A builder of rail traction inverters needs a half-bridge power module: two electronic switches in series, in one insulated case, using silicon carbide MOSFET chips with built-in Schottky diodes. Three modules make an inverter. Each is bolted to a liquid cooler in a closed but dusty cabinet, joined to busbars, and driven by a circuit board fixed on top. Trains start and stop all day, so the module heats and cools constantly. It is replaced whole, never repaired.

The cooler and busbars exist. The builder will lay out the driver board, and choose the busbars' polarity, to suit the module. The driver needs each switch's gate, source and drain voltage, and a temperature.

| Need | Target or limit |
|---|---|
| Yearly volume | 20,000 |
| Voltage | 1,800 V DC link, 3.3 kV class |
| Phase current | 700 A peak |
| Isolation to cooler | 6 kV rms, 1 minute |
| Creepage | 28 mm to earthed metal, 25 mm across the link voltage |
| Stray inductance, DC loop | 20 nH at most |
| Cooler | Face at 80 °C, takes 2,200 W |
| Chip temperature | 150 °C at most |
| Temperature swings | 80 K, 100,000 times |
| Base | 100 x 140 mm; four M6 bolts with 12 mm washers on 86 x 127 mm |
| Length over everything | 160 mm at most |
| Mass | 1.0 kg at most |
| Busbar contact plane | 40 mm above cooler |
| AC bolts | Three M8, 22.5 mm apart, 62 mm from the module's middle |
| DC bolts, other end | Two rows of two M8, 45 mm apart, 31 and 62 mm from the middle |
| Busbar bolts | 12 N m, reaching 14 mm below the contact plane |
| Busbar force | 100 N up or down at a terminal |
| Driver screws | M3, 0.5 N m |
| Cost, without power chips | €250 |

# The design

### What 700 A and 1,800 V ask for

A phase current of 700 A peak is 495 A rms. Each switch conducts for half of the time and carries 700 / 2 = 350 A rms. The link voltage stands between conductors a few millimetres apart, and all heat leaves through one face.

I buy 3.3 kV, 100 A chips, 9.5 mm square. Seven a switch would run at exactly 100 A each. Eight, good for 800 A, run at 700 / 8 = 88 A and divide evenly over two circuits. The sixteen lose about 125 W each, 2,000 W in all.

### Two small half-bridges in parallel

One ceramic under all the chips would be about 85 x 98 mm and would strain its solder most at the far corners. I use two tiles of 85 x 48.5 mm, each with four chips of both switches. Current crosses each tile sideways. On the DC+ islands the weld starts 3 mm from the chips' edge; fed from one end, the last chip would lie some 40 mm away.

| Choice | Taken | Weighed | Why it loses |
|---|---|---|---|
| Tile, 1 mm | Aluminium nitride: 0.001 / (170 x 90e-6) x 125 W = 8 K | Alumina, 24 W/m K | 58 K across the ceramic alone |
| Base, 4 mm | Aluminium cast into and round a porous SiC core, about 9 ppm/K | Copper | 56 cm³ weighs 0.50 kg, not about 0.17; the module would reach 1.17 kg |
| | | Plain aluminium, 23 ppm/K | Against a clad tile at about 7 ppm/K, its end slides 42.5 x 16e-6 x 80 = 0.054 mm, not 0.007 |
| DC conductors | Stacked plates | Two 18 mm strips side by side, 20 mm apart | About 55 nH over 90 mm |
| Chip connections | Aluminium wire | Copper wire | Needs chips with copper tops; those I buy have aluminium ones |

At 6 kV the 1 mm ceramic sees 6 kV/mm; aluminium nitride breaks down at about 15.

### Keeping the DC loop short

The DC+ plate lies at 15 mm and the DC- plate at 17 mm above the cooler, with 0.5 mm of polyimide film between them. They overlap by 36 mm across and about 85 mm along. Taken middle to middle, that is 4πe-7 x 0.085 x 0.002 / 0.036 = 6 nH. The uprights, 12.5 mm apart, add about 5.5 nH; feet and tiles come on top.

The AC plate runs below them at 12 mm. Its feet must land between the two rows of chips, so they are bent out of windows in the plate, which also let the welding horn in. Beside a window 25.8 x 1.5 = 39 mm² of copper is left, up to 13 A/mm² for 15 mm.

### Creepage on a 140 mm base

Islands and the tracks beside them lie 1.5 mm apart at link voltage, so the circuit is covered in silicone gel, with air above for it to swell. Outside, length has to come from shape:

- **To the cooler.** Three ribs make four grooves round the case, 2.5 mm wide and deep; the top one is shallower where the end walls bulge round the nut cups. The worst place is beside a fixing bolt, whose head stands 11.6 mm high. Above it lie three grooves (22 mm), three rib crests (4.5 mm) and 6 mm of skirt: 32 mm.
- **DC+ to DC-.** The blocks stand 7 mm apart. A barrier with two grooves 5 mm deep fills the gap: 7 + 20 + 2 x 2 = 31 mm.
- **Between posts.** The six live posts stand on bosses in moats. Upper drain to upper gate measures about 32 mm.
- **Inside.** A collar round DC- and a sleeve round each post dip into the gel, so no dry surface leads from one to the next.

The inner DC row ends close to the lower switch's posts. I make it DC-, which is their own potential.

### Bolting busbars without loading the chips

Each M8 nut drops into a hexagonal pocket and stands 0.3 mm proud, so the bolt clamps bar, tab and nut with no plastic between. The tabs pass through the cover straight and are folded over the nuts afterwards. An upward pull goes from the terminal's shoulders, bedded in epoxy, into the cover; a push down goes through the nut into its seat, once the tab has given 0.2 mm. The bolt's tip has room to 16 mm below the contact plane. The tabs end 10 mm beyond the bolts, which brings the length to 144 mm.

### Eight posts for the driver

Six posts carry signals: three for the upper switch (drain, gate, source), two for the lower (gate, source) and one for the thermistor, which is read against the lower source. The lower drain is the upper source, so it needs no post. Two idle posts only hold the board. Every chip has its own gate resistor and sense wire, which keeps load current out of the gate loop.

### Pieces, materials and processes

| Piece | Material | Process and what it asks |
|---|---|---|
| Baseplate | Aluminium A380, nickel plated | Pressure die cast round the core, then machined; draft, stock on both faces |
| Base core | SiC, porous | Pressed and lightly fired; even thickness, pips for the die to hold |
| Tiles | Aluminium nitride | Tape cast, fired, ground; plain plates |
| Backings, islands, tracks | OFHC copper, 0.4 mm | Blanked and brazed; round corners |
| Bond wires | Aluminium 1350, 0.5 and 0.3 mm | Formed in place by the bonder; free room above |
| Case, two covers, lid | PPS-GF40 with added mineral, tracking index 600 | Injection moulded; draft, even walls, slides for the ribs |
| Main terminals | ETP copper, 1.5 mm, nickel plated | Progressive die; bend radius of one thickness |
| Signal leads | ETP copper, 0.5 mm | Progressive die |
| Posts | Brass C360, nickel plated | Turned, then moulded into the case |
| Film | Polyimide, 0.5 mm | Steel-rule die |

The core is notched wherever the base has a hole, so ordinary drills cut plain aluminium. A base that was composite throughout would need diamond drills, which cost more.

**Bought:** 16 chips, 16 gate resistors, a thermistor, seven M8 nuts, four ST2.9 x 13 case screws, two M3 x 10 polyamide lid screws, and gel. Metal lid screws would shorten the creepage between posts.

### Order of assembly

1. Braze copper to the tiles; cast, machine and plate the base.
2. Solder the substrates to the base, and chips, resistors and thermistor to the substrates.
3. Bond the wires.
4. Weld the AC terminal's feet, then those of the glued DC pair.
5. Solder the leads to the posts in the upturned case. Glue and screw the case to the base, then weld the leads' feet.
6. Glue on the covers, drop in the nuts, fold the tabs.
7. Pour the gel under vacuum, then glue and screw on the lid. This is why the top is in three pieces: the middle stays open until the gel is in.

### Check against the brief

| Target | Verdict |
|---|---|
| 20,000 a year | Served by moulds, dies and automatic bonding; the number of bonders for 132 wires a module isn't worked out yet |
| 1,800 V, 3.3 kV class | 3.3 kV chips; discharge in the gel to be tested |
| 700 A peak | 88 A a chip on average at the crest; to be tested, as I estimate that one chip may take up to 1.2 of its share, which is 105 A. The rating of 100 A is for continuous current, and against it that chip carries 350 / 8 x 1.2 = 53 A rms, or 105 x √0.5 = 74 A while a train starts and the current lingers at its crest; pulsed ratings are commonly about double |
| 6 kV isolation | To be tested |
| Creepage 28 and 25 mm | Met: 32 and 31 mm |
| 20 nH | About 12 nH before feet and tiles, whose share has to be worked out; to be tested |
| Cooler 2,200 W | About 2,000 W estimated while running; up to double at a lingering crest, a miss with the same cure as the chip's below; to be tested |
| Chip 150 °C | Copper and solder 8 K, ceramic 8, base 15, grease 16: about 130 °C, and 80 + 47 x 1.2 = 136 °C in the chip with the largest share; to be tested, also at starting. A lingering crest at least doubles that chip's heat, (74 / 53)² = 2, and once settled gives 80 + 56 x 2 = 192 °C: missed. Starting current or switching frequency must fall, or chips be added; the builder has yet to say how long the crest lasts |
| 80 K swings | Likely missed: soldered chips with aluminium wires commonly last tens of thousands, not 100,000. Sintered, copper-topped chips with copper wires must replace them, unless the maker's cycling curves show the life; to be tested |
| Base and M6 bolts | Met; the housing stays 6.4 mm from each bolt's axis, and the washer needs 6 |
| Length 160 mm | Met: 144 mm |
| Mass 1.0 kg | Met: 0.84 kg |
| Contact plane, M8 positions | Met: 40 mm; AC 22.5 mm apart at 62 mm, DC 45 mm apart at 31 and 62 mm |
| Bolt reach 14 mm | Met: 16 mm |
| 12 N m on the nuts | To be tested |
| 100 N at a terminal | To be tested |
| M3 at 0.5 N m | To be tested |
| Driver signals | Met: six posts give all seven, the upper source being the lower drain |
| €250 | Not costed; served by plain aluminium round the holes; quotes are needed before release |

**Weak spots still open:**

- The wall between nut pocket and tab slot is only about 1.6 mm thick, because the fold must lie close to the bolt. If 12 N m cracks it, fold and slot must move out and the barrier narrow.
- The melt has to fill the core's pores completely, which only sectioned castings will show; gaps would call for a hotter core or more pressure.
- The air over the gel breathes through the tabs' slots, so cabinet moisture can reach the gel. If a damp-heat test at 1,800 V shows leakage, the slots must be sealed and a membrane vent added.

design.py (build123d, millimetres) builds the pieces and their assembly, and ends with product, the parts list, where each made piece names the folder of its shop programs. Its other words: bodies: what moves as one, the first standing still; joins: how the copies of a body hold; order: each copy with the way it comes from, and how far; stands: false if it is held, hung or bolted down; mounted: what a wall, door or bench holds; part_of: the larger machine; yearly: how many are made in a year; spec: the ratings, loads, sizes and flows of such a product; tools: tool points with their payload; fills: oil, gas, sand, potting or vacuum in a vessel, not drawn.

FILE: design.py
"""Half-bridge power module of SiC MOSFETs with built-in Schottky diodes, 3.3 kV, 800 A."""
from itertools import pairwise
from math import isclose, radians, tan

from build123d import *


# Baseplate. Heights (_Z) count from its underside, the datum of all housing pieces and terminals.
BASE_W, BASE_L, BASE_T, BASE_R = 100, 140, 4, 6
FIX_D, FIX_GRID = 7, (86, 127)  # 100 x 140 dual package: ISO 4762 M6 with ISO 7089 washers, which also earth the base
BASE_DRAFT, BASE_CHAMFER = 2, 0.3
CROWN = 0.1  # the cooler face is convex along its length, so that the bolts press its middle down
CORE, CORE_R, SKIN = (94, 134), 3, 0.5  # AlSiC between two like skins: the plate expands as the substrates do
FIX_NOTCH, END_NOTCH = 16, 11  # in the core, so that all holes lie in plain aluminium
PIP_D, PIP_GRID = 3, (30, 52, 3, 3)  # the die clamps the core by these; they end flush, beside the substrates
DOWEL_D, DOWEL_L, DOWEL_HOLE, DOWEL_PITCH = 2.8, 2.2, 3, 126  # pins of the case that find the base

# Case, covers and lid
DRAFT, WALL, GAP, EDGE_R = 1, 2.5, 0.3, 1
CASE_W, CASE_FRONT, CASE_BACK, NOTCH_R = 97, -56.7, 54.5, 5.5
RIB_T, RIB_OUT, RIB_PITCH, RIB_Z, RIBS = 1.5, 2.5, 4, 12, 3
DECK_Z, BLOCK_Z = 30, 38
DECK_FRONT = -57  # so that a fixing bolt goes straight down with its washer on
SKIRT_Z = RIB_Z + RIBS * RIB_PITCH
SILL_Z, RIM_Z, SHELF_Z, CEILING_Z = SKIRT_Z + RIB_T, DECK_Z - WALL, DECK_Z - 2 * WALL, BLOCK_Z - WALL
OPENING_W = 65  # between the shelves that carry the posts
DIP_Z = 19.5  # the collar round DC- ends here, 4 under the gel's surface, and the posts' sleeves 1 lower
COLLAR, COLLAR_T, COLLAR_Y = (70.5, 27), 1.8, -34.2  # at its lower edge
LEDGE = 3  # of each cover, under the lid's edge
SEAL_INSET, SEAL_W, SEAL_DEEP = 1.7, 1.6, 2  # groove for the bead of silicone adhesive
BLOCK_W, BLOCK_END, BLOCK_R, BLOCK_HEEL = 72, 72, 0.5, 12  # heel: from the bolts to the face behind the tabs' fold
LID_FRONT, LID_BACK, WING_X = -20, 50, 42
LID_FRAME, LID_FRAME_Y = (50, 30), 23  # stiffening rib under the lid
# right half (x, y) of each piece's share of the deck; the lid has an ear beside each wing of the AC cover
DC_SHARE = [(BASE_W / 2, -BASE_L), (BASE_W / 2, LID_FRONT)]
AC_SHARE = [(WING_X, LID_BACK), (WING_X, BASE_L)]
LID_SHARE = [(BASE_W / 2, LID_FRONT + GAP), (BASE_W / 2, BASE_L), (WING_X + GAP, BASE_L), (WING_X + GAP, LID_BACK - 2 * GAP)]
BARRIER_W, BARRIER_T, BARRIER_Z, GROOVE_W, GROOVE_PITCH, GROOVE_DEEP = 90, 7.8, 36, 1.6, 3.4, 5
HEAD_D, HEAD_CONE_D = 5.5, 6.3  # ISO 7046 M3 and ISO 7050 ST2.9: the head, and its cone carried on to the head's face
LID_SCREW_D, LID_SCREW_L = 3, 10  # of insulating plastic
LID_BOSS_D, LID_BOSS_H = 7, 8
M3_PITCH, M3_DRILL = 0.5, 2.5

# Auxiliary posts, ISO metric M3
POST_X, POST_Z, POST_D, POST_THREAD, POST_TAPPED, POST_DRILLED = 40, 35, 5, 3, 7, 8.5
TAIL_D, TAIL_L = 2, 2
POST_GROOVE_D, POST_GROOVE = 4.2, (1, 3)  # keys the post in its boss
BOSS_D, BOSS_Z, NECK_D, NECK_Z, MOAT_D = 8.5, 33, 7, 34, 13.5
FLOOR_W, FLOOR_T = 15, 1  # closes each moat and ties the lid's skirt to its top
# Drain, gate, source, thermistor: each gate and source stands by the tabs of its own potential, for creepage
RIGHT_POSTS = {"M1": -14.5, "D1": 10.5, "G1": 29.5, "S1": 39}
LEFT_POSTS = {"S2": -14.5, "G2": -5, "T": 8, "M2": 39}
MOUNTS = ("M1", "M2")  # these only carry the driver board
POSTS = {n: (POST_X, y) for n, y in RIGHT_POSTS.items()} | {n: (-POST_X, y) for n, y in LEFT_POSTS.items()}
POST_SEATS = [Pos(x, y) * Rot(0, 0, 0 if x > 0 else 180) for x, y in POSTS.values()]  # x points to the wall
MOATS = [at for name, at in POSTS.items() if name not in MOUNTS]
LEAD_SEATS = [seat for name, seat in zip(POSTS, POST_SEATS) if name not in MOUNTS]
LID_SCREWS = [(POST_X, -1.5), (-POST_X, 21)]

# Two substrates, copper on both faces. Each is half of both switches, and its current runs across it
TILE_W, TILE_L, TILE_T, TILE_PITCH, MARGIN = 85, 48.5, 1, 49, 1.5
FOIL, FOIL_T, FOIL_R = (TILE_W - 2 * MARGIN, TILE_L - 2 * MARGIN), 0.4, 0.6
PATTERN_Z = BASE_T + FOIL_T + TILE_T
CIRCUIT_Z = PATTERN_Z + FOIL_T
LOWER = -26.5  # from the upper switch to the lower one
DRAIN_X, SOURCE_X, ISLAND_X, PAD_X, EDGE_X = 12.5, 5.5, 30.5, 32.5, FOIL[0] / 2  # edges of the lands
GATE, SENSE = (9, 11), (6.5, 8)
LOWER_GATE, LOWER_SENSE = ([x + LOWER for x in track] for track in (GATE, SENSE))
GATE_X, SENSE_X = sum(GATE) / 2, sum(SENSE) / 2
NEAR, FAR = (TILE_PITCH - FOIL[1]) / 2, (TILE_PITCH + FOIL[1]) / 2  # these and the next count from the tiles' joint
FIRST, SECOND, THIRD, ISLAND_Y = (NEAR, 3), (4, 5.25), (8.5, 9.5), 6.75  # lanes out to the leads' pads
DRAIN_PAD_Y, GATE_PAD_Y, NTC_Y = 20, 34, 27  # where the upper switch's pads end; the thermistor
GATE_LANE, SENSE_LANE = (38, 39), (40, EDGE_X)  # along the tile's edge, past the drain's pad
SPLIT, NTC_GAP = 1, 1.5  # between lands that differ by the gate's voltage at most; under the thermistor
WHOLE = (NEAR, FAR)
# the blanked copper lands of each tile, as rectangles (across, along)
FRONT_LANDS = {
    "Front plus island": [((DRAIN_X, EDGE_X), WHOLE)],
    "Gate track": [(GATE, WHOLE)],
    "Sense track": [(SENSE, WHOLE)],
    "AC island": [((DRAIN_X + LOWER, SOURCE_X), WHOLE)],
    "Lower gate track": [(LOWER_GATE, WHOLE), ((-EDGE_X, LOWER_GATE[1]), FIRST), ((-EDGE_X, -PAD_X), (NEAR, THIRD[0] - SPLIT))],
    "Lower sense track": [(LOWER_SENSE, (SECOND[0], FAR)), ((SPLIT - PAD_X, LOWER_SENSE[1]), SECOND),
                          ((SPLIT - PAD_X, SPLIT - ISLAND_X), (SECOND[0], THIRD[1])), ((-EDGE_X, -ISLAND_X), THIRD),
                          ((-EDGE_X, -PAD_X), (THIRD[0], FAR))],
    "Front minus island": [((2 * SPLIT - ISLAND_X, SOURCE_X + LOWER), (ISLAND_Y, FAR)),
                           ((-ISLAND_X, SOURCE_X + LOWER), (THIRD[1] + SPLIT, FAR))],
}
BACK_LANDS = {  # with a second AC island, gate track and sense track
    "Back plus island": [((DRAIN_X, ISLAND_X), (ISLAND_Y, FAR)), ((DRAIN_X, GATE_LANE[0] - MARGIN), (ISLAND_Y, DRAIN_PAD_Y))],
    "Upper gate track": [(GATE, (SECOND[0], FAR)), ((GATE[0], GATE_LANE[1]), SECOND), (GATE_LANE, (SECOND[0], GATE_PAD_Y)),
                         ((PAD_X, GATE_LANE[1]), (DRAIN_PAD_Y + MARGIN, GATE_PAD_Y))],
    "Upper sense track": [(SENSE, WHOLE), ((SENSE[0], EDGE_X), FIRST), (SENSE_LANE, WHOLE),
                          ((PAD_X, EDGE_X), (GATE_PAD_Y + SPLIT, FAR))],
    "Back minus island": [((-ISLAND_X, SOURCE_X + LOWER), WHOLE)],
    "NTC track": [((-EDGE_X, -ISLAND_X - NTC_GAP), WHOLE)],
}
LANDS = FRONT_LANDS | BACK_LANDS

# Chips and bond wires of the upper switch
CHIP, CHIP_T, CHIP_X, CHIP_FIRST, CHIP_PITCH, PER_TILE = 9.5, 0.4, 17.75, 12, 10, 4
CHIP_YS = [side * (CHIP_FIRST + i * CHIP_PITCH) for side in (-1, 1) for i in range(PER_TILE)]
GATE_PAD_X = CHIP_X - 3.1
WIRE_FIRST, WIRE_PITCH, HEAVY_D, FINE_D = 1.3, 1, 0.5, 0.3
WIRE_YS = [side * (WIRE_FIRST + i * WIRE_PITCH) for side in (-1, 1) for i in range(3)]
BOND_L, BOND_SQUASH, LOOP_ANGLE, LOOP_R = 1.2, 0.02, 50, 0.75
SOURCE_BONDS = [(SOURCE_X - 1, 0), (CHIP_X - 2.2, CHIP_T), (CHIP_X + 2, CHIP_T)]  # (x, z) of each stitch
GATE_BONDS = [(GATE_X, CHIP_T), (GATE_PAD_X, CHIP_T)]
SENSE_BONDS = [(SENSE_X, 0), (CHIP_X, CHIP_T)]  # arches over the gate wire
LINK_BONDS = [(-5, 0), (5, 0)]  # carries a track from tile to tile

# Main terminals, ISO metric M8
BAR_T, BAR_R, TAB_Z, TAB_L, TAB_HOLE, TAB_PITCH = 1.5, 1.5, 40, 20, 9.5, 22.5
OUTER_ROW, INNER_ROW = 62, 31
BARRIER_FRONT, BARRIER_BACK = BLOCK_HEEL - OUTER_ROW, -INNER_ROW - BLOCK_HEEL
LEG_X, LEG_ROOT, FOOT_W, FOOT_L, CORNER_R = CHIP_X + CHIP / 2, BAR_R + 1, 11, 7, 0.8
WINDOW = (15.2, FOOT_W + 4)  # in the AC plate, round each leg that is bent out of it
AC_PLATE_Z, DC_PLATE_Z = 12, 15
FILM, FILM_T, FILM_AT, FILM_R = (45, 93), 0.5, (1.5, 1.5), 2
NUT_AF, NUT_H, NUT_D, NUT_SINK, NUT_Z, NUT_PLAY = 13, 6.8, 8, 8.75, 31.5, 0.25  # ISO 4032 M8
SEAT_Z, CUP_Z, CUP_D, CUP_BORE = 29.5, 22.5, 11.5, 8.8  # under each nut; a bolt may reach 16 below the tab's face
NEST_D, NEST_GRID = CUP_D + 2 * GAP, (TAB_PITCH, 2 * OUTER_ROW, 3, 2)  # room for the cups in the case's ends
SLOT_Y, SLOT_W = -TAB_L / 2 - 0.3, BAR_T + 0.6  # where a tab comes up through its block, from the bolt
TAB_PLAY = 0.5  # at each outer edge of a terminal
# row: y of the bolts; way: where the tabs point; plate, sides, end: the plate's underside, edges and far end;
# leg: x of the legs' backs; toe: where the feet point; feet: their y, two on each tile. The AC terminal is fitted half turned.
DC = {"tabs": (-TAB_PITCH, TAB_PITCH), "tab_w": 18, "end": 45}
PLUS = {**DC, "row": -OUTER_ROW, "way": -1, "plate": DC_PLATE_Z, "sides": (-18, LEG_X - LEG_ROOT),
        "leg": LEG_X, "toe": 1, "feet": (-29, -15, 17, 37)}  # all behind the upright of DC-, open to the welding horn
MINUS = {**DC, "row": -INNER_ROW, "way": 1, "plate": DC_PLATE_Z + BAR_T + FILM_T, "sides": (LEG_ROOT - LEG_X, 18),
         "leg": -LEG_X, "toe": -1, "feet": (-29.5, -16.5, 17, 37)}
AC = {**PLUS, "tabs": (-TAB_PITCH, 0, TAB_PITCH), "tab_w": 17.5, "end": 49, "plate": AC_PLATE_Z, "sides": (-20.5, 20.5),
      "leg": -LEG_X - LOWER, "toe": -1, "feet": (-37, -17, 17, 37)}

# Case screws (ISO 7050) and their pillars, under the outer bolts
SCREW_D, SCREW_L, SCREW_SUNK, SCREW_CLEAR, SCREW_PILOT = 2.9, 13, 0.3, 3.3, 2.6
SCREW_GRID, SINK_D = (2 * TAB_PITCH, 2 * OUTER_ROW), HEAD_CONE_D + 2 * SCREW_SUNK
PILLAR_W, PILOT_DEEP = 7.4, 10.5
WELL_D, WELL_DEEP = 4.5, 0.8  # holds adhesive round the screw, which lies inside the bead
SOCKET_D, SOCKET_DEEP, PEG_D, PEG_L = 4.4, 4.5, 4, 4  # the covers' pegs are glued into the pillars

# Signal leads, measured from the post's axis
LEAD_T, LEAD_W, LEAD_BACK, LEAD_TOE, LEAD_NOSE, LEAD_EYE = 0.5, 4, 3.5, 6.8, 2.3, TAIL_D + 0.15
KEY_W, KEY_DEEP = LEAD_W + 0.2, 1  # slot in the sleeve's end, which keeps the lead from turning
REACH_D = 5  # notch in the shelf over each foot, for the welding horn

UP, AHEAD = (Align.CENTER, Align.CENTER, Align.MIN), (Align.CENTER, Align.MIN)


def level(z):
    return Plane.XY.offset(z)


def outline(inset=0, end=BASE_L / 2, shoulder=CASE_FRONT):
    """Plan of the housing. The notches for the fixing bolts have draft toward the sides."""
    x, front, back = CASE_W / 2 - inset, shoulder + inset, CASE_BACK - inset
    lean = x * tan(radians(DRAFT))
    with BuildSketch() as plan:
        Polygon((x, front), (x, back), (0, back + lean), (-x, back), (-x, front), (0, front - lean), align=None)
        Rectangle(BLOCK_W - 2 * inset, 2 * (end - inset))
        corners = plan.vertices().sort_by_distance((0, 0, 0))
        fillet(corners[:4], NOTCH_R + inset)
        fillet([plan.vertices().sort_by_distance(c)[0] for c in corners[4:]], EDGE_R)
    return plan.sketch


def stud(d, height, way=1):
    """Cone sizes of a drafted round that widens upward from d (way -1: narrows)."""
    return d / 2, d / 2 + way * height * tan(radians(DRAFT)), height


def pocket(plan, top, depth):
    """Room sunk from above, with draft."""
    with BuildPart() as room:
        extrude(plan, amount=depth, taper=DRAFT)
        mirror(about=level(top / 2), mode=Mode.REPLACE)
    return room.part


def base_faces():
    """What lies between the flat substrate face and the crowned cooler face."""
    rise = 4 * CROWN  # the crown's arc is twice as long as the plate
    with BuildPart() as between:
        with BuildSketch(Plane.YZ.offset(-BASE_W)):
            with BuildLine():
                ThreePointArc((-BASE_L, rise), (0, 0), (BASE_L, rise))
                Polyline((BASE_L, rise), (BASE_L, BASE_T), (-BASE_L, BASE_T), (-BASE_L, rise))
            make_face()
        extrude(amount=2 * BASE_W, dir=(1, 0, 0))
    return between.part


def make_base_core():
    with BuildPart() as core:
        with BuildSketch(level(SKIN)) as plan:
            Rectangle(*CORE)
            with GridLocations(*FIX_GRID, 2, 2):
                Rectangle(FIX_NOTCH, FIX_NOTCH, mode=Mode.SUBTRACT)
            with GridLocations(*NEST_GRID):
                Rectangle(END_NOTCH, END_NOTCH, mode=Mode.SUBTRACT)
            fillet(plan.vertices(), CORE_R)
        extrude(amount=BASE_T - 2 * SKIN)
        fillet(core.edges().filter_by(Plane.XY), EDGE_R)
        with GridLocations(*PIP_GRID):
            Cylinder(PIP_D / 2, 3 * BASE_T)
        add(base_faces(), mode=Mode.INTERSECT)
    return core.part


def base_casting(stock):
    """Both faces carry stock for machining."""
    with BuildPart() as base:
        with BuildSketch(level(-stock)):
            RectangleRounded(BASE_W, BASE_L, BASE_R)
        extrude(amount=BASE_T + 2 * stock)
        draft(base.faces().filter_by(Plane.XY, reverse=True), Plane.XY, BASE_DRAFT)
    return base.part


def make_baseplate():
    with BuildPart() as base:
        add(base_casting(0))
        with GridLocations(*FIX_GRID, 2, 2):
            Hole(FIX_D / 2)
        chamfer(base.faces().filter_by(Plane.XY).edges(), BASE_CHAMFER)
        with Locations(Rot(180, 0, 0)), GridLocations(*SCREW_GRID, 2, 2):
            CounterSinkHole(SCREW_CLEAR / 2, SINK_D / 2, counter_sink_angle=90)
        with Locations((0, 0, BASE_T)), GridLocations(0, DOWEL_PITCH, 1, 2):
            Hole(DOWEL_HOLE / 2, DOWEL_L + GAP)
        add(base_faces(), mode=Mode.INTERSECT)
        add(make_base_core(), mode=Mode.SUBTRACT)
    return base.part


def make_case():
    with BuildPart() as case:
        with BuildSketch(level(BASE_T)):
            add(outline(RIB_OUT))
        extrude(amount=RIM_Z - BASE_T)
        flank, foot = RIB_OUT * tan(radians(2 * DRAFT)), RIB_Z - RIB_PITCH + RIB_T
        root, crest = outline(RIB_OUT), outline()
        loft([level(BASE_T) * crest, level(foot) * crest, level(foot + flank) * root], ruled=True)
        for z in range(RIB_Z, SKIRT_Z, RIB_PITCH):  # creepage ribs
            loft([level(z - flank) * root, level(z) * crest, level(z + RIB_T) * crest, level(z + RIB_T + flank) * root], ruled=True)
        with BuildSketch(level(BASE_T)):
            add(outline(SEAL_INSET))
            add(outline(SEAL_INSET + SEAL_W), mode=Mode.SUBTRACT)
        extrude(amount=SEAL_DEEP, mode=Mode.SUBTRACT)
        with BuildSketch(level(SILL_Z)):  # the ends stand lower, under the nut cups
            with GridLocations(0, BASE_L, 1, 2):
                Rectangle(BASE_W, BASE_L + 2 * CASE_FRONT)
        extrude(amount=WALL, mode=Mode.SUBTRACT)
        with BuildSketch(level(SKIRT_Z)):  # sills close the overhanging blocks from below
            RectangleRounded(BLOCK_W - 2 * WALL, 2 * (BLOCK_END - WALL), EDGE_R)
        extrude(amount=RIB_T)
        with Locations((0, 0, SILL_Z - RIB_PITCH)), GridLocations(*NEST_GRID):  # the wall bulges round the cups
            Cylinder((NEST_D + WALL) / 2, RIB_PITCH, align=UP)
        with BuildPart(mode=Mode.SUBTRACT) as room:  # holds the gel
            with BuildSketch(level(BASE_T)):
                add(outline(RIB_OUT + WALL))
            extrude(amount=RIM_Z - BASE_T)
            draft(room.faces().filter_by(Plane.XY, reverse=True), level(BASE_T), DRAFT)
        with BuildSketch(level(SHELF_Z)):  # shelves under the lid and its seams
            with Locations((0, LID_FRONT - 2 * WALL)):
                Rectangle(CASE_W - 2 * RIB_OUT - WALL, LID_BACK - LID_FRONT + 2 * WALL + RIB_T, align=AHEAD)
            Rectangle(OPENING_W, BASE_L, mode=Mode.SUBTRACT)
            with Locations((0, COLLAR_Y)):
                RectangleRounded(*[size + 3 * GAP for size in COLLAR], WALL, mode=Mode.SUBTRACT)
        extrude(amount=WALL)
        with Locations((0, 0, SHELF_Z)), Locations(*POST_SEATS), Locations((OPENING_W / 2 - POST_X, 0)):
            Cylinder(REACH_D / 2, WALL, align=UP, mode=Mode.SUBTRACT)
        with BuildSketch(level(RIM_Z - FLOOR_T)):  # room for the floors of the lid's moats
            with Locations(*MOATS):
                Rectangle(FLOOR_W + 2 * GAP, FLOOR_W + 2 * GAP)
            split(bisect_by=Plane.ZX.offset(LID_FRONT))
        extrude(amount=FLOOR_T, mode=Mode.SUBTRACT)
        with BuildSketch(level(BASE_T)), GridLocations(*SCREW_GRID, 2, 2):  # pillars for the case screws
            RectangleRounded(PILLAR_W, PILLAR_W, BLOCK_R)
        with BuildSketch(level(BASE_T)), GridLocations(0, DOWEL_PITCH + EDGE_R, 1, 2):  # ribs that carry the dowels
            RectangleRounded(DOWEL_D + GAP, DOWEL_D + 2 * EDGE_R, BLOCK_R)
        extrude(amount=CUP_Z - BASE_T, taper=-DRAFT)
        with Locations((0, 0, BASE_T - DOWEL_L)), GridLocations(0, DOWEL_PITCH, 1, 2):
            Cone(*stud(DOWEL_D, DOWEL_L), align=UP)
        chamfer(case.edges().group_by(Axis.Z)[0], GAP)
        with Locations((0, 0, CUP_Z)), GridLocations(*NEST_GRID):
            Cone(*stud(NEST_D, SILL_Z - CUP_Z), align=UP, mode=Mode.SUBTRACT)
        with Locations((0, 0, BASE_T)), GridLocations(*SCREW_GRID, 2, 2):
            Cone(*stud(SCREW_PILOT, PILOT_DEEP, -1), align=UP, mode=Mode.SUBTRACT)
            Cylinder(WELL_D / 2, WELL_DEEP, align=UP, mode=Mode.SUBTRACT)
        with Locations((0, 0, CUP_Z - SOCKET_DEEP)), GridLocations(*SCREW_GRID, 2, 2):
            Cone(*stud(SOCKET_D, SOCKET_DEEP), align=UP, mode=Mode.SUBTRACT)
        with Locations((0, 0, RIM_Z - FLOOR_T)), Locations(*POST_SEATS):
            Cone(*stud(BOSS_D, BOSS_Z - RIM_Z + FLOOR_T, -1), align=UP)
        fillet(case.edges().group_by(Axis.Z)[-1], BLOCK_R)
        with Locations((0, 0, BOSS_Z)), Locations(*POST_SEATS):
            Cone(*stud(NECK_D, NECK_Z - BOSS_Z, -1), align=UP)
        with Locations((0, 0, DIP_Z - KEY_DEEP)), Locations(*POST_SEATS):  # sleeves: no post is bare above the gel
            Cone(*stud(BOSS_D - GAP, SHELF_Z - DIP_Z + KEY_DEEP), align=UP)
            with Locations((LEAD_NOSE + GAP - BOSS_D / 2, 0)):
                Box(BOSS_D, KEY_W, KEY_DEEP, align=UP, mode=Mode.SUBTRACT)
        with Locations((0, 0, DIP_Z)), Locations(*POST_SEATS):
            add(post_blank(), mode=Mode.SUBTRACT)
        with Locations((0, 0, RIM_Z - LID_BOSS_H)), Locations(*LID_SCREWS):  # tapped bosses
            Cone(*stud(LID_BOSS_D, LID_BOSS_H), align=UP)
            Cylinder(LID_SCREW_D / 2, LID_BOSS_H, align=UP, mode=Mode.SUBTRACT)
    return case.part


def share(half):
    with BuildPart() as zone:
        with BuildSketch():
            Polygon(*half, *[(-x, y) for x, y in reversed(half)], align=None)
        extrude(amount=TAB_Z)
        draft(zone.faces().filter_by(Plane.XY, reverse=True), level(SKIRT_Z), DRAFT)
    return zone.part


def deck(blocks=()):
    """The skirted top of the module, with hollow terminal blocks: (place of the bolt row, length, terminal)."""
    room_w = BLOCK_W - 2 * (WALL + GAP)
    with BuildPart() as top:
        with BuildSketch(level(SKIRT_Z)):
            add(outline(0, BLOCK_END, DECK_FRONT))
        extrude(amount=DECK_Z - SKIRT_Z, taper=DRAFT)
        for row, length, _ in blocks:
            with BuildSketch(level(SKIRT_Z)), Locations(row), Locations((0, -BLOCK_HEEL)):
                RectangleRounded(BLOCK_W, length, EDGE_R, align=AHEAD)
            extrude(amount=BLOCK_Z - SKIRT_Z, taper=DRAFT)
        if blocks:
            fillet(top.edges().group_by(Axis.Z)[-1], BLOCK_R)
        with BuildSketch(level(SKIRT_Z)):
            add(outline(WALL - GAP, BLOCK_END))
        extrude(amount=RIM_Z - SKIRT_Z, taper=DRAFT, mode=Mode.SUBTRACT)
        for row, length, bar in blocks:
            bolts = [row * Pos(x, 0) for x in bar["tabs"]]
            for roof in (SEAT_Z, CEILING_Z):  # cored from below, round a ribbed seat for each nut
                with BuildSketch(level(RIM_Z)):
                    with Locations(row), Locations((0, SLOT_Y)):
                        Rectangle(room_w, length - BLOCK_HEEL - SLOT_Y - WALL - GAP, align=AHEAD)
                    if roof == CEILING_Z:
                        with Locations(*bolts):
                            RegularPolygon(NUT_AF / 2 + WALL, 6, major_radius=False, mode=Mode.SUBTRACT)
                        with Locations(row):
                            Rectangle(BLOCK_W, RIB_T, mode=Mode.SUBTRACT)
                extrude(amount=roof - RIM_Z, taper=DRAFT, mode=Mode.SUBTRACT)
            with BuildSketch(level(RIM_Z)):  # slots for the tabs
                with Locations(*bolts), Locations((0, SLOT_Y)):
                    Rectangle(bar["tab_w"] + 2 * EDGE_R, SLOT_W, align=AHEAD)
                Rectangle(2 * (TAB_PITCH + TAB_PLAY) + bar["tab_w"], BASE_L, mode=Mode.INTERSECT)
            extrude(amount=BLOCK_Z - RIM_Z, taper=DRAFT, mode=Mode.SUBTRACT)
            rims = top.edges().group_by(Axis.Z)[-1]  # each tab is folded over a rounded edge
            fillet([rims.sort_by_distance((at * Pos(0, SLOT_Y + SLOT_W, BLOCK_Z)).position)[0] for at in bolts], EDGE_R)
            with BuildSketch(mode=Mode.PRIVATE) as hexagons, Locations(*bolts):  # keep the nuts from turning
                RegularPolygon(NUT_AF / 2 + NUT_PLAY, 6, major_radius=False)
                fillet(hexagons.vertices(), CORNER_R)
            add(pocket(hexagons.sketch, BLOCK_Z, BLOCK_Z - NUT_Z), mode=Mode.SUBTRACT)
            with Locations((0, 0, CUP_Z)), Locations(*bolts):  # closed cups for the bolts' tips
                Cone(*stud(CUP_D, SEAT_Z - CUP_Z), align=UP)
                with Locations((0, 0, RIB_T)):
                    Cone(*stud(CUP_BORE, NUT_Z - CUP_Z - RIB_T), align=UP, mode=Mode.SUBTRACT)
            if abs(row.position.Y) == OUTER_ROW:  # pegs pass the bolts' torque to the case
                with Locations(row * Pos(0, 0, CUP_Z - PEG_L)), GridLocations(SCREW_GRID[0], 0, 2, 1):
                    Cone(*stud(PEG_D, PEG_L), align=UP)
    return top.part


def ledge(seam, way):
    """Reaches from a cover's wall under the lid, between the shelves."""
    with BuildPart() as lap:
        with Locations((0, seam + way * (LEDGE - RIB_T) / 2, RIM_Z - RIB_T)):
            Box(OPENING_W - 2 * GAP, LEDGE + RIB_T, RIB_T, align=UP)
    return lap.part


def collar():
    """Dips into the gel round DC-, so that no surface in air leads from it to DC+"""
    with BuildPart() as wall:
        with BuildSketch(level(DIP_Z)), Locations((0, COLLAR_Y)):
            RectangleRounded(*COLLAR, COLLAR_T + BLOCK_R)
        extrude(amount=RIM_Z - DIP_Z, taper=-DRAFT)
        with BuildPart(mode=Mode.SUBTRACT) as hollow:
            with BuildSketch(level(DIP_Z)), Locations((0, COLLAR_Y)):
                Rectangle(*[size - 2 * COLLAR_T for size in COLLAR])
            extrude(amount=RIM_Z - DIP_Z, taper=DRAFT)
            _, corners, root = hollow.edges().group_by(Axis.Z)
            fillet([*corners, root.sort_by(Axis.Y)[0]], WALL / 2)
    return wall.part


def make_dc_cover():
    front, back = BARRIER_FRONT, BARRIER_BACK
    with BuildPart() as cover:
        add(deck([(Pos(0, -INNER_ROW), LID_FRONT - back, MINUS),
                  (Pos(0, -OUTER_ROW) * Rot(0, 0, 180), BLOCK_END + front, PLUS)]))
        add(share(DC_SHARE), mode=Mode.INTERSECT)
        with BuildSketch(level(DECK_Z)), Locations((0, (front + back) / 2)):  # barrier between DC+ and DC-
            RectangleRounded(BARRIER_W, BARRIER_T, EDGE_R)
        extrude(amount=BARRIER_Z - DECK_Z, taper=DRAFT)
        with BuildSketch(mode=Mode.PRIVATE) as grooves, Locations((0, (front + back) / 2)):
            with GridLocations(0, GROOVE_PITCH, 1, 2):
                Rectangle(BARRIER_W - WALL, GROOVE_W)
        add(pocket(grooves.sketch, BARRIER_Z, GROOVE_DEEP), mode=Mode.SUBTRACT)
        add(collar())
        add(ledge(LID_FRONT, 1))
    return cover.part


def make_ac_cover():
    with BuildPart() as cover:
        add(deck([(Pos(0, OUTER_ROW), BLOCK_END - LID_BACK, AC)]))
        add(share(AC_SHARE), mode=Mode.INTERSECT)
        add(ledge(LID_BACK, -1))
    return cover.part


def make_lid():
    with BuildPart() as lid:
        add(deck())
        with Locations((0, 0, RIM_Z - FLOOR_T)), Locations(*MOATS):
            Box(FLOOR_W, FLOOR_W, FLOOR_T, align=UP)
        add(share(LID_SHARE), mode=Mode.INTERSECT)
        with Locations((0, 0, RIM_Z)), Locations(*MOATS):
            Cylinder(MOAT_D / 2, WALL, align=UP, mode=Mode.SUBTRACT)
        with Locations((0, 0, DECK_Z)), Locations(*POST_SEATS):
            Hole(BOSS_D / 2 + GAP)
        with BuildSketch(level(RIM_Z)), Locations((0, LID_FRAME_Y)):
            RectangleRounded(*LID_FRAME, EDGE_R + RIB_T)
            offset(amount=-RIB_T, mode=Mode.SUBTRACT)
        extrude(amount=-WALL)
        with Locations((0, 0, DECK_Z)), Locations(*LID_SCREWS):
            CounterSinkHole(LID_SCREW_D / 2 + GAP, HEAD_CONE_D / 2, counter_sink_angle=90)
    return lid.part


def post_blank():
    low, high = POST_GROOVE
    with BuildPart() as post:
        Cylinder(POST_D / 2, POST_Z - DIP_Z, align=UP)
        with BuildSketch(level(low)):
            Circle(POST_D / 2)
            Circle(POST_GROOVE_D / 2, mode=Mode.SUBTRACT)
        extrude(amount=high - low, mode=Mode.SUBTRACT)
        with Locations((0, 0, -TAIL_L)):
            Cylinder(TAIL_D / 2, TAIL_L, align=UP)
    return post.part


def make_post():
    """Knurled above its groove against the screw's torque; the knurl is drawn plain"""
    with BuildPart() as post:
        add(post_blank())
        with Locations((0, 0, POST_Z - DIP_Z)):
            Hole(POST_THREAD / 2, POST_TAPPED)
            Hole(M3_DRILL / 2, POST_DRILLED)
    return post.part


def bent_strip(plane, path, thickness, radius, width):
    """Strip bent along a middle line, with one inside radius."""
    with BuildPart() as strip:
        with BuildSketch(plane):
            with BuildLine():
                FilletPolyline(*path, radius=radius + thickness / 2)
            trace(line_width=thickness)
        extrude(amount=width / 2, both=True)
    return strip.part


def terminal_path(row, way, plate, end, **_):
    """Middle line (y, z) through plate, upright and tab."""
    half = BAR_T / 2
    upright = row - way * (TAB_L / 2 - half)
    return [(end, plate + half), (upright, plate + half), (upright, TAB_Z - half), (row + way * TAB_L / 2, TAB_Z - half)]


def leg_path(plate, leg, toe, **_):
    """Middle line (x, z) from the plate down a leg and along its foot."""
    half = BAR_T / 2
    return [(leg + toe * x, z + half) for x, z in ((-LEG_ROOT, plate), (half, plate), (half, CIRCUIT_Z), (FOOT_L, CIRCUIT_Z))]


def apron_y(bar):
    """Up to here the plate has the upright's width."""
    return terminal_path(**bar)[1][0] + BAR_T / 2 + LEG_ROOT


def terminal(bar, path=None):
    """As fitted, unless another middle line is given."""
    path, leg = path or terminal_path(**bar), leg_path(**bar)
    root, tip = (Vector(0, y, z) for y, z in path[-2:])
    along, (left, right), tabs = (tip - root).normalized(), bar["sides"], [(x, 0) for x in bar["tabs"]]
    with BuildPart() as metal:
        add(bent_strip(Plane.YZ, path, BAR_T, BAR_R, 2 * TAB_PITCH + bar["tab_w"]))
        with BuildSketch(level(CEILING_Z)), Locations((0, bar["row"])):  # the shoulders between the tabs bear under the cover
            Rectangle(BLOCK_W, 2 * TAB_L)
            with Locations(*tabs):
                Rectangle(bar["tab_w"], 2 * TAB_L, mode=Mode.SUBTRACT)
        extrude(amount=2 * TAB_L, mode=Mode.SUBTRACT)
        with BuildSketch(), Locations(((left + right) / 2, apron_y(bar))):
            Rectangle(BLOCK_W, BASE_L, align=AHEAD)
            Rectangle(right - left, BASE_L, align=AHEAD, mode=Mode.SUBTRACT)
        extrude(amount=SHELF_Z, mode=Mode.SUBTRACT)
        with Locations(*[(0, y) for y in bar["feet"]]):
            if left < bar["leg"] < right:
                with Locations((leg[0][0] + bar["toe"] * WINDOW[0] / 2, 0)):
                    Box(*WINDOW, SHELF_Z, align=UP, mode=Mode.SUBTRACT)
            add(bent_strip(Plane.XZ, leg, BAR_T, BAR_R, FOOT_W))
        across = metal.edges().filter_by(lambda e: isclose(e.length, BAR_T))
        fillet(across.filter_by(lambda e: not CEILING_Z + GAP < e.center().Z < BLOCK_Z), CORNER_R)
        with BuildSketch(Plane(tip - along * TAB_L / 2, (1, 0, 0), along.cross(Vector(1, 0, 0)))), Locations(*tabs):
            Circle(TAB_HOLE / 2)
        extrude(amount=BAR_T, both=True, mode=Mode.SUBTRACT)
    return metal.part


def make_plus_terminal():
    return terminal(PLUS)


def make_minus_terminal():
    return terminal(MINUS)


def make_ac_terminal():
    return terminal(AC)


def lead_path():
    """Middle line (x, z) through foot, back and eye."""
    low, high = LEAD_T / 2, DIP_Z - CIRCUIT_Z - LEAD_T / 2
    return [(-LEAD_TOE, low), (-LEAD_BACK, low), (-LEAD_BACK, high), (LEAD_NOSE, high)]


def make_signal_lead():
    with BuildPart() as lead:
        add(bent_strip(Plane.XZ, lead_path(), LEAD_T, LEAD_T, LEAD_W))
        Hole(LEAD_EYE / 2)
    return lead.part


def flat(size, thickness, radius):
    with BuildPart() as sheet:
        with BuildSketch():
            RectangleRounded(*size, radius)
        extrude(amount=thickness)
    return sheet.part


def make_tile():
    with BuildPart() as tile:
        Box(TILE_W, TILE_L, TILE_T, align=UP)
    return tile.part


def make_backing():
    return flat(FOIL, FOIL_T, FOIL_R)


def patches(name):
    """A land's rectangles (x0, x1, y0, y1) about the middle of its tile."""
    way = -1 if name in FRONT_LANDS else 1
    return [(*across, *sorted(way * (y - TILE_PITCH / 2) for y in along)) for across, along in LANDS[name]]


def make_land(name):
    with BuildPart() as land:
        with BuildSketch() as plan:
            for x0, x1, y0, y1 in patches(name):
                with Locations((x0, y0)):
                    Rectangle(x1 - x0, y1 - y0, align=Align.MIN)
            fillet(plan.vertices(), FOIL_R)
        extrude(amount=FOIL_T)
    return land.part


def make_insulating_film():
    return flat(FILM, FILM_T, FILM_R)


def wire_path(bonds, d):
    """Middle line (x, z) of a bond wire: flat at each stitch, with loops a third as high as they are long."""
    seats = [(x, z + d / 2 - BOND_SQUASH) for x, z in bonds]
    path, slope = [(seats[0][0] - BOND_L / 2, seats[0][1])], tan(radians(LOOP_ANGLE))
    for (x0, z0), (x1, z1) in pairwise(seats):
        x0, x1 = x0 + BOND_L / 2, x1 - BOND_L / 2
        top = (z0 + z1) / 2 + (x1 - x0) / 3
        path += [(x0, z0), (x0 + (top - z0) / slope, top), (x1 - (top - z1) / slope, top), (x1, z1)]
    return path + [(seats[-1][0] + BOND_L / 2, seats[-1][1])]


def bond_wire(bonds, d):
    path = wire_path(bonds, d)
    with BuildPart() as wire:
        with BuildLine(Plane.XZ):
            FilletPolyline(*path, radius=LOOP_R)
        with BuildSketch(Plane.YZ.offset(path[0][0])), Locations((0, path[0][1])):
            Circle(d / 2)
        sweep()
    return wire.part


def make_source_wire():
    return bond_wire(SOURCE_BONDS, HEAVY_D)


def make_gate_wire():
    return bond_wire(GATE_BONDS, FINE_D)


def make_sense_wire():
    return bond_wire(SENSE_BONDS, FINE_D)


def make_link_wire():
    return bond_wire(LINK_BONDS, FINE_D)


def make_chip():
    """Drain underneath; source and gate pads on top, inside a guard ring 1 wide."""
    with BuildPart() as chip:
        Box(CHIP, CHIP, CHIP_T - 0.05, align=UP)
        with BuildSketch():
            Rectangle(CHIP - 2, CHIP - 2)
            with Locations((GATE_PAD_X - CHIP_X, 0)):
                Rectangle(1.7, 1.7, mode=Mode.SUBTRACT)
                Rectangle(1.3, 1.3)
        extrude(amount=CHIP_T)
    return chip.part


def make_gate_resistor():
    """One contact underneath, one on top."""
    with BuildPart() as resistor:
        Box(1.5, 1.5, CHIP_T, align=UP)
    return resistor.part


def make_thermistor():
    with BuildPart() as thermistor:
        Box(1.6, 3.2, 0.8, align=UP)
    return thermistor.part


def make_main_nut():
    with BuildPart() as nut:
        Cylinder(NUT_AF / 2 + 1.1, NUT_H, align=UP)
        chamfer(nut.edges().filter_by(GeomType.CIRCLE), 1)
        with BuildSketch():
            RegularPolygon(NUT_AF / 2, 6, major_radius=False)
        extrude(amount=NUT_H, mode=Mode.INTERSECT)
        with Locations((0, 0, NUT_H)):
            CounterSinkHole(NUT_D / 2, NUT_SINK / 2, counter_sink_angle=90)
    return nut.part


def countersunk_screw(d, length):
    with BuildPart() as screw:
        with BuildSketch(Plane.XZ):
            Polygon((0, 0), (0, -length), (d / 2, -length), (d / 2, (d - HEAD_CONE_D) / 2),
                    (HEAD_D / 2, (HEAD_D - HEAD_CONE_D) / 2), (HEAD_D / 2, 0), align=None)
        revolve(axis=Axis.Z)
        for plane in (Plane.XZ, Plane.YZ):  # cross recess
            with BuildSketch(plane):
                Polygon((-1.6, 0), (-0.5, -1.7), (0.5, -1.7), (1.6, 0), align=None)
            extrude(amount=0.4, both=True, mode=Mode.SUBTRACT)
    return screw.part


def make_case_screw():
    return countersunk_screw(SCREW_D, SCREW_L)


def make_lid_screw():
    return countersunk_screw(LID_SCREW_D, LID_SCREW_L)


# Where things go: the front tile, then the back one; the upper switch, then the lower one
HALF_TURN = Rot(0, 0, 180)
TILES = FRONT, BACK = [Pos(0, way * TILE_PITCH / 2, PATTERN_Z) for way in (-1, 1)]
CELLS = [Pos(x, y, CIRCUIT_Z) for x in (0, LOWER) for y in CHIP_YS]

if __name__ == "__main__":
    tile, backing, land = make_tile(), make_backing(), {name: make_land(name) for name in LANDS}
    chip, resistor, post, lead, nut = make_chip(), make_gate_resistor(), make_post(), make_signal_lead(), make_main_nut()
    source_wire, gate_wire, sense_wire, link_wire = make_source_wire(), make_gate_wire(), make_sense_wire(), make_link_wire()
    case_screw, lid_screw = make_case_screw(), make_lid_screw()
    bolts = [turn * Pos(x, bar["row"], NUT_Z) for turn, bar in ((Rot(), MINUS), (Rot(), PLUS), (HALF_TURN, AC)) for x in bar["tabs"]]
    assembly = Compound(children=[
        Location() * make_baseplate(),  # Baseplate-1
        Location() * make_base_core(),  # Base core-1
        *[at * Pos(0, 0, -TILE_T - FOIL_T) * backing for at in TILES],  # Backing
        *[at * Pos(0, 0, -TILE_T) * tile for at in TILES],  # Tile
        FRONT * land["Front plus island"],  # Front plus island-1
        BACK * land["Back plus island"],  # Back plus island-1
        *[at * land["AC island"] for at in TILES],  # AC island
        FRONT * land["Front minus island"],  # Front minus island-1
        BACK * land["Back minus island"],  # Back minus island-1
        *[at * land["Gate track"] for at in (FRONT, BACK * Pos(LOWER, 0))],  # Gate track
        *[at * land["Sense track"] for at in (FRONT, BACK * Pos(LOWER, 0))],  # Sense track
        BACK * land["Upper gate track"],  # Upper gate track-1
        BACK * land["Upper sense track"],  # Upper sense track-1
        FRONT * land["Lower gate track"],  # Lower gate track-1
        FRONT * land["Lower sense track"],  # Lower sense track-1
        BACK * land["NTC track"],  # NTC track-1
        *[cell * Pos(CHIP_X, 0) * chip for cell in CELLS],  # Chip
        *[cell * Pos(GATE_X, 0) * resistor for cell in CELLS],  # Gate resistor
        Pos(-ISLAND_X - NTC_GAP / 2, NTC_Y, CIRCUIT_Z) * Rot(0, 0, 90) * make_thermistor(),  # Thermistor-1
        *[cell * Pos(0, y) * source_wire for cell in CELLS for y in WIRE_YS],  # Source wire
        *[cell * gate_wire for cell in CELLS],  # Gate wire
        *[cell * sense_wire for cell in CELLS],  # Sense wire
        *[Pos(x + track, 0, CIRCUIT_Z) * Rot(0, 0, 90) * link_wire for x in (0, LOWER) for track in (GATE_X, SENSE_X)],  # Link wire
        Location() * make_case(),  # Case-1
        *[seat * Pos(0, 0, DIP_Z) * post for seat in POST_SEATS],  # Post
        *[seat * Pos(0, 0, CIRCUIT_Z) * lead for seat in LEAD_SEATS],  # Signal lead
        Location() * make_dc_cover(),  # DC cover-1
        Location() * make_ac_cover(),  # AC cover-1
        *[at * nut for at in bolts],  # Main nut
        Location() * make_plus_terminal(),  # Plus terminal-1
        Pos(*FILM_AT, DC_PLATE_Z + BAR_T) * make_insulating_film(),  # Insulating film-1
        Location() * make_minus_terminal(),  # Minus terminal-1
        HALF_TURN * make_ac_terminal(),  # AC terminal-1
        *[at * Pos(0, 0, SCREW_SUNK) * Rot(180, 0, 0) * case_screw for at in GridLocations(*SCREW_GRID, 2, 2)],  # Case screw
        Location() * make_lid(),  # Lid-1
        *[Pos(x, y, DECK_Z) * lid_screw for x, y in LID_SCREWS],  # Lid screw
    ])


def made(name, material, finish, **more):
    return {name: {"folder": name.lower().replace(" ", "_"), "material": material, "finish": finish, **more}}


def copies(name, last, first=1):
    return [f"{name}-{i}" for i in range(first, last + 1)]


def thread(d, pitch, length):
    return {"male": True, "d": d, "pitch": pitch, "from": [0, 0, (d - HEAD_CONE_D) / 2], "to": [0, 0, -length]}


def put(names, way=1, travel=40):
    return {"put": names, "from": [0, 0, way], "travel": travel}


def cell_joins(n):
    """Chip n lies on its drain island; wires lead to the source island, its gate resistor and the sense track."""
    (drain, source, gate, sense), chip = BANKS[(n - 1) // PER_TILE], f"Chip-{n}"
    wires = {w: source for w in copies("Source wire", n * WIRES, (n - 1) * WIRES + 1)}
    wires |= {f"Gate wire-{n}": f"Gate resistor-{n}", f"Sense wire-{n}": sense}
    return [[chip, drain, "solder"], [f"Gate resistor-{n}", gate, "solder"],
            *[[wire, end, "weld"] for wire, far in wires.items() for end in (chip, far)]]


CHIPS, WIRES, BLACK = len(CELLS), len(WIRE_YS), "#303034 plastic"
# drain, source, gate and sense land of each four chips: upper switch front and back, lower switch front and back
BANKS = [("Front plus island-1", "AC island-1", "Gate track-1", "Sense track-1"),
         ("Back plus island-1", "AC island-2", "Upper gate track-1", "Upper sense track-1"),
         ("AC island-1", "Front minus island-1", "Lower gate track-1", "Lower sense track-1"),
         ("AC island-2", "Back minus island-1", "Gate track-2", "Sense track-2")]
LINKS = [ends for front, back in (BANKS[:2], BANKS[2:]) for ends in zip(front[2:], back[2:])]
PATTERNS = {1: [*BANKS[0], *BANKS[2][1:]], 2: [*BANKS[1], *BANKS[3][1:], "NTC track-1"]}
FEET = {"Plus terminal-1": ("Front plus island-1", "Back plus island-1"), "AC terminal-1": copies("AC island", 2),
        "Minus terminal-1": ("Front minus island-1", "Back minus island-1")}
# where each post's lead lands; the upper source is also the lower drain, and the thermistor is read against the lower source
PADS = {"D1": "Back plus island-1", "G1": "Upper gate track-1", "S1": "Upper sense track-1",
        "S2": "Lower sense track-1", "G2": "Lower gate track-1", "T": "NTC track-1"}
LEADS = [(f"Post-{n}", PADS[name]) for n, name in enumerate(POSTS, 1) if name not in MOUNTS]

product = {
    "name": "SiC MOSFET half-bridge power module, 3.3 kV 800 A",
    "yearly": 20000,
    "pieces": {
        **made("Baseplate", "aluminium A380", "nickel"),
        **made("Base core", "ceramic SiC", "aluminium"),  # 35% open pores, which the melt fills under 70 MPa; drawn dense
        **made("Tile", "ceramic AlN", "#d8d6cc plastic"),
        **made("Backing", "copper OFHC", "copper"),
        **{name: made(name, "copper OFHC", "copper")[name] for name in LANDS},
        **made("Source wire", "aluminium 1350", "aluminium"),
        **made("Gate wire", "aluminium 1350", "aluminium"),
        **made("Sense wire", "aluminium 1350", "aluminium"),
        **made("Link wire", "aluminium 1350", "aluminium"),
        # case, covers and lid are of a glass and mineral filled PPS with a tracking index of 600
        **made("Case", "PPS-GF40", BLACK),
        **made("Post", "brass C360", "nickel"),
        **made("Signal lead", "copper ETP", "copper"),
        **made("DC cover", "PPS-GF40", BLACK),
        **made("AC cover", "PPS-GF40", BLACK),
        **made("Lid", "PPS-GF40", BLACK),
        **made("Plus terminal", "copper ETP", "nickel", set=True),
        **made("Minus terminal", "copper ETP", "nickel", set=True),
        **made("AC terminal", "copper ETP", "nickel", set=True),
        **made("Insulating film", "polyimide film", "#c07818 plastic"),
        "Chip": {"bought": "SiC MOSFET chip with built-in Schottky diode 3300 V 100 A 125 W, 9.5 x 9.5",
                 "material": "aluminium-metallised SiC", "finish": "#9aa860 paint", "grams": 0.12},
        "Gate resistor": {"bought": "bondable chip resistor 4.7 ohm, 1.5 x 1.5",
                          "material": "aluminium-metallised Si", "finish": "dark grey paint", "grams": 0.01},
        "Thermistor": {"bought": "NTC thermistor 5 kohm, 1206", "finish": "black plastic", "grams": 0.02},
        "Main nut": {"bought": "ISO4032 M8", "finish": "nickel"},
        "Case screw": {"bought": "ISO 7050 countersunk tapping screw ST2.9 x 13", "material": "steel", "finish": "zinc steel",
                       "grams": 0.5, "threads": [thread(SCREW_D, -1.1, SCREW_L)]},
        "Lid screw": {"bought": "ISO 7046 countersunk screw M3 x 10, glass-filled polyamide", "material": "PA6-GF30",
                      "finish": "black plastic", "grams": 0.1, "threads": [thread(LID_SCREW_D, M3_PITCH, LID_SCREW_L)]},
    },
    "bodies": {"module": ["Baseplate-1"]},
    "joins": [
        # layers of braze, solder and adhesive are drawn without thickness
        # each "weld" is ultrasonic, made cold from above with a wedge or horn
        ["Base core-1", "Baseplate-1", "overmould"],
        *[[metal, f"Tile-{n}", "braze"] for n, lands in PATTERNS.items() for metal in (*lands, f"Backing-{n}")],  # active (titanium) filler
        *[[f"Backing-{n}", "Baseplate-1", "solder"] for n in PATTERNS],  # on the base's nickel
        *[join for n in range(1, CHIPS + 1) for join in cell_joins(n)],
        *[["Thermistor-1", end, "solder"] for end in ("NTC track-1", "Back minus island-1")],
        *[[f"Link wire-{n}", end, "weld"] for n, ends in enumerate(LINKS, 1) for end in ends],
        *[[bar, island, "weld"] for bar, islands in FEET.items() for island in islands],
        # adhesive on both faces of the film, pressed hot under vacuum
        ["Insulating film-1", "Plus terminal-1", "glue"], ["Insulating film-1", "Minus terminal-1", "glue"],
        *[[post, "Case-1", "overmould"] for post in copies("Post", len(POSTS))],
        *[[f"Signal lead-{n}", *end] for n, (post, pad) in enumerate(LEADS, 1) for end in ((post, "solder"), (pad, "weld"))],
        # epoxy, on rim and pegs, and on the terminals' shoulders, which keeps the busbars' forces off the feet
        ["DC cover-1", "Case-1", "glue"], ["AC cover-1", "Case-1", "glue"], ["AC terminal-1", "AC cover-1", "glue"],
        ["Plus terminal-1", "DC cover-1", "glue"], ["Minus terminal-1", "DC cover-1", "glue"],
        # silicone adhesive; the air over the gel breathes through the tabs' slots
        ["Baseplate-1", "Case-1", "glue"], *[["Lid-1", seat, "glue"] for seat in ("Case-1", "DC cover-1", "AC cover-1")],
    ],
    "order": [
        # a graphite nest holds a tile's lands to 0.1 on their printed braze, and weights them through the vacuum furnace
        *[{"group": f"substrate {n}", "steps": [{"put": [f"Backing-{n}"]}, put([f"Tile-{n}"]), put(lands)]}
          for n, lands in PATTERNS.items()],
        {"put": ["Baseplate-1"]}, put(["Base core-1"]),  # the core stands in the die
        put(["@substrate 1"]), put(["@substrate 2"]),
        put(copies("Chip", CHIPS) + copies("Gate resistor", CHIPS) + ["Thermistor-1"]),  # all soldered in one jig, under vacuum
        # the bonder forms each wire in its place, straight from the spool
        put(copies("Gate wire", CHIPS) + copies("Link wire", len(LINKS))), put(copies("Sense wire", CHIPS)),
        put(copies("Source wire", CHIPS * WIRES)),
        # a jig on the base's dowel holes holds each terminal, tabs straight, while its feet are welded in the open
        put(["AC terminal-1"]),
        {"group": "DC link", "steps": [{"put": ["Plus terminal-1"]}, put(["Insulating film-1"]), put(["Minus terminal-1"], 1, 60)]},
        put(["@DC link"], 1, 60),
        {"group": "housing", "steps": [
            {"put": ["Case-1"]}, put(copies("Post", len(POSTS))),  # the posts stand in the mould
            put(copies("Signal lead", len(LEADS)), -1)]},  # laid in their slots and soldered while the case is upside down
        put(["@housing"], 1, 60), put(copies("Case screw", 4), -1),  # then the leads' feet are welded
        put(["DC cover-1", "AC cover-1"]), put(copies("Main nut", 7)),  # then the tabs are folded over the nuts
        put(["Lid-1"]), put(copies("Lid screw", 2)),  # after the gel is poured, under vacuum
    ],
    "fills": [{"in": "Case-1", "of": "silicone gel", "litres": 0.16}],
    "stands": False,
    "mounted": ["Baseplate-1"],
    "part_of": "traction inverter",
    "spec": {
        "size": [BASE_W, 2 * BLOCK_END, TAB_Z], "grams": 840,
        "volts": 3300, "amps": 800, "ka": 6, "watts_lost": 2000, "cooling": "baseplate on a liquid cooler",
        "mates": [["Baseplate-1", "module 100x140"], ["Main nut-1", "M8"], ["Post-1", "M3"]],
        "loads": [{"on": "Plus terminal-1", "newtons": 100, "way": [0, 0, -1], "at": [TAB_PITCH, -OUTER_ROW, TAB_Z]},  # busbars
                  {"on": "AC terminal-1", "newtons": 100, "way": [0, 0, 1], "at": [0, OUTER_ROW, TAB_Z]}],
        "swap": {"pull": [0, 0, 1], "grip": "Case-1", "release": "busbar bolts, driver screws, four M6 bolts", "live": False, "tools": True},
    },
}
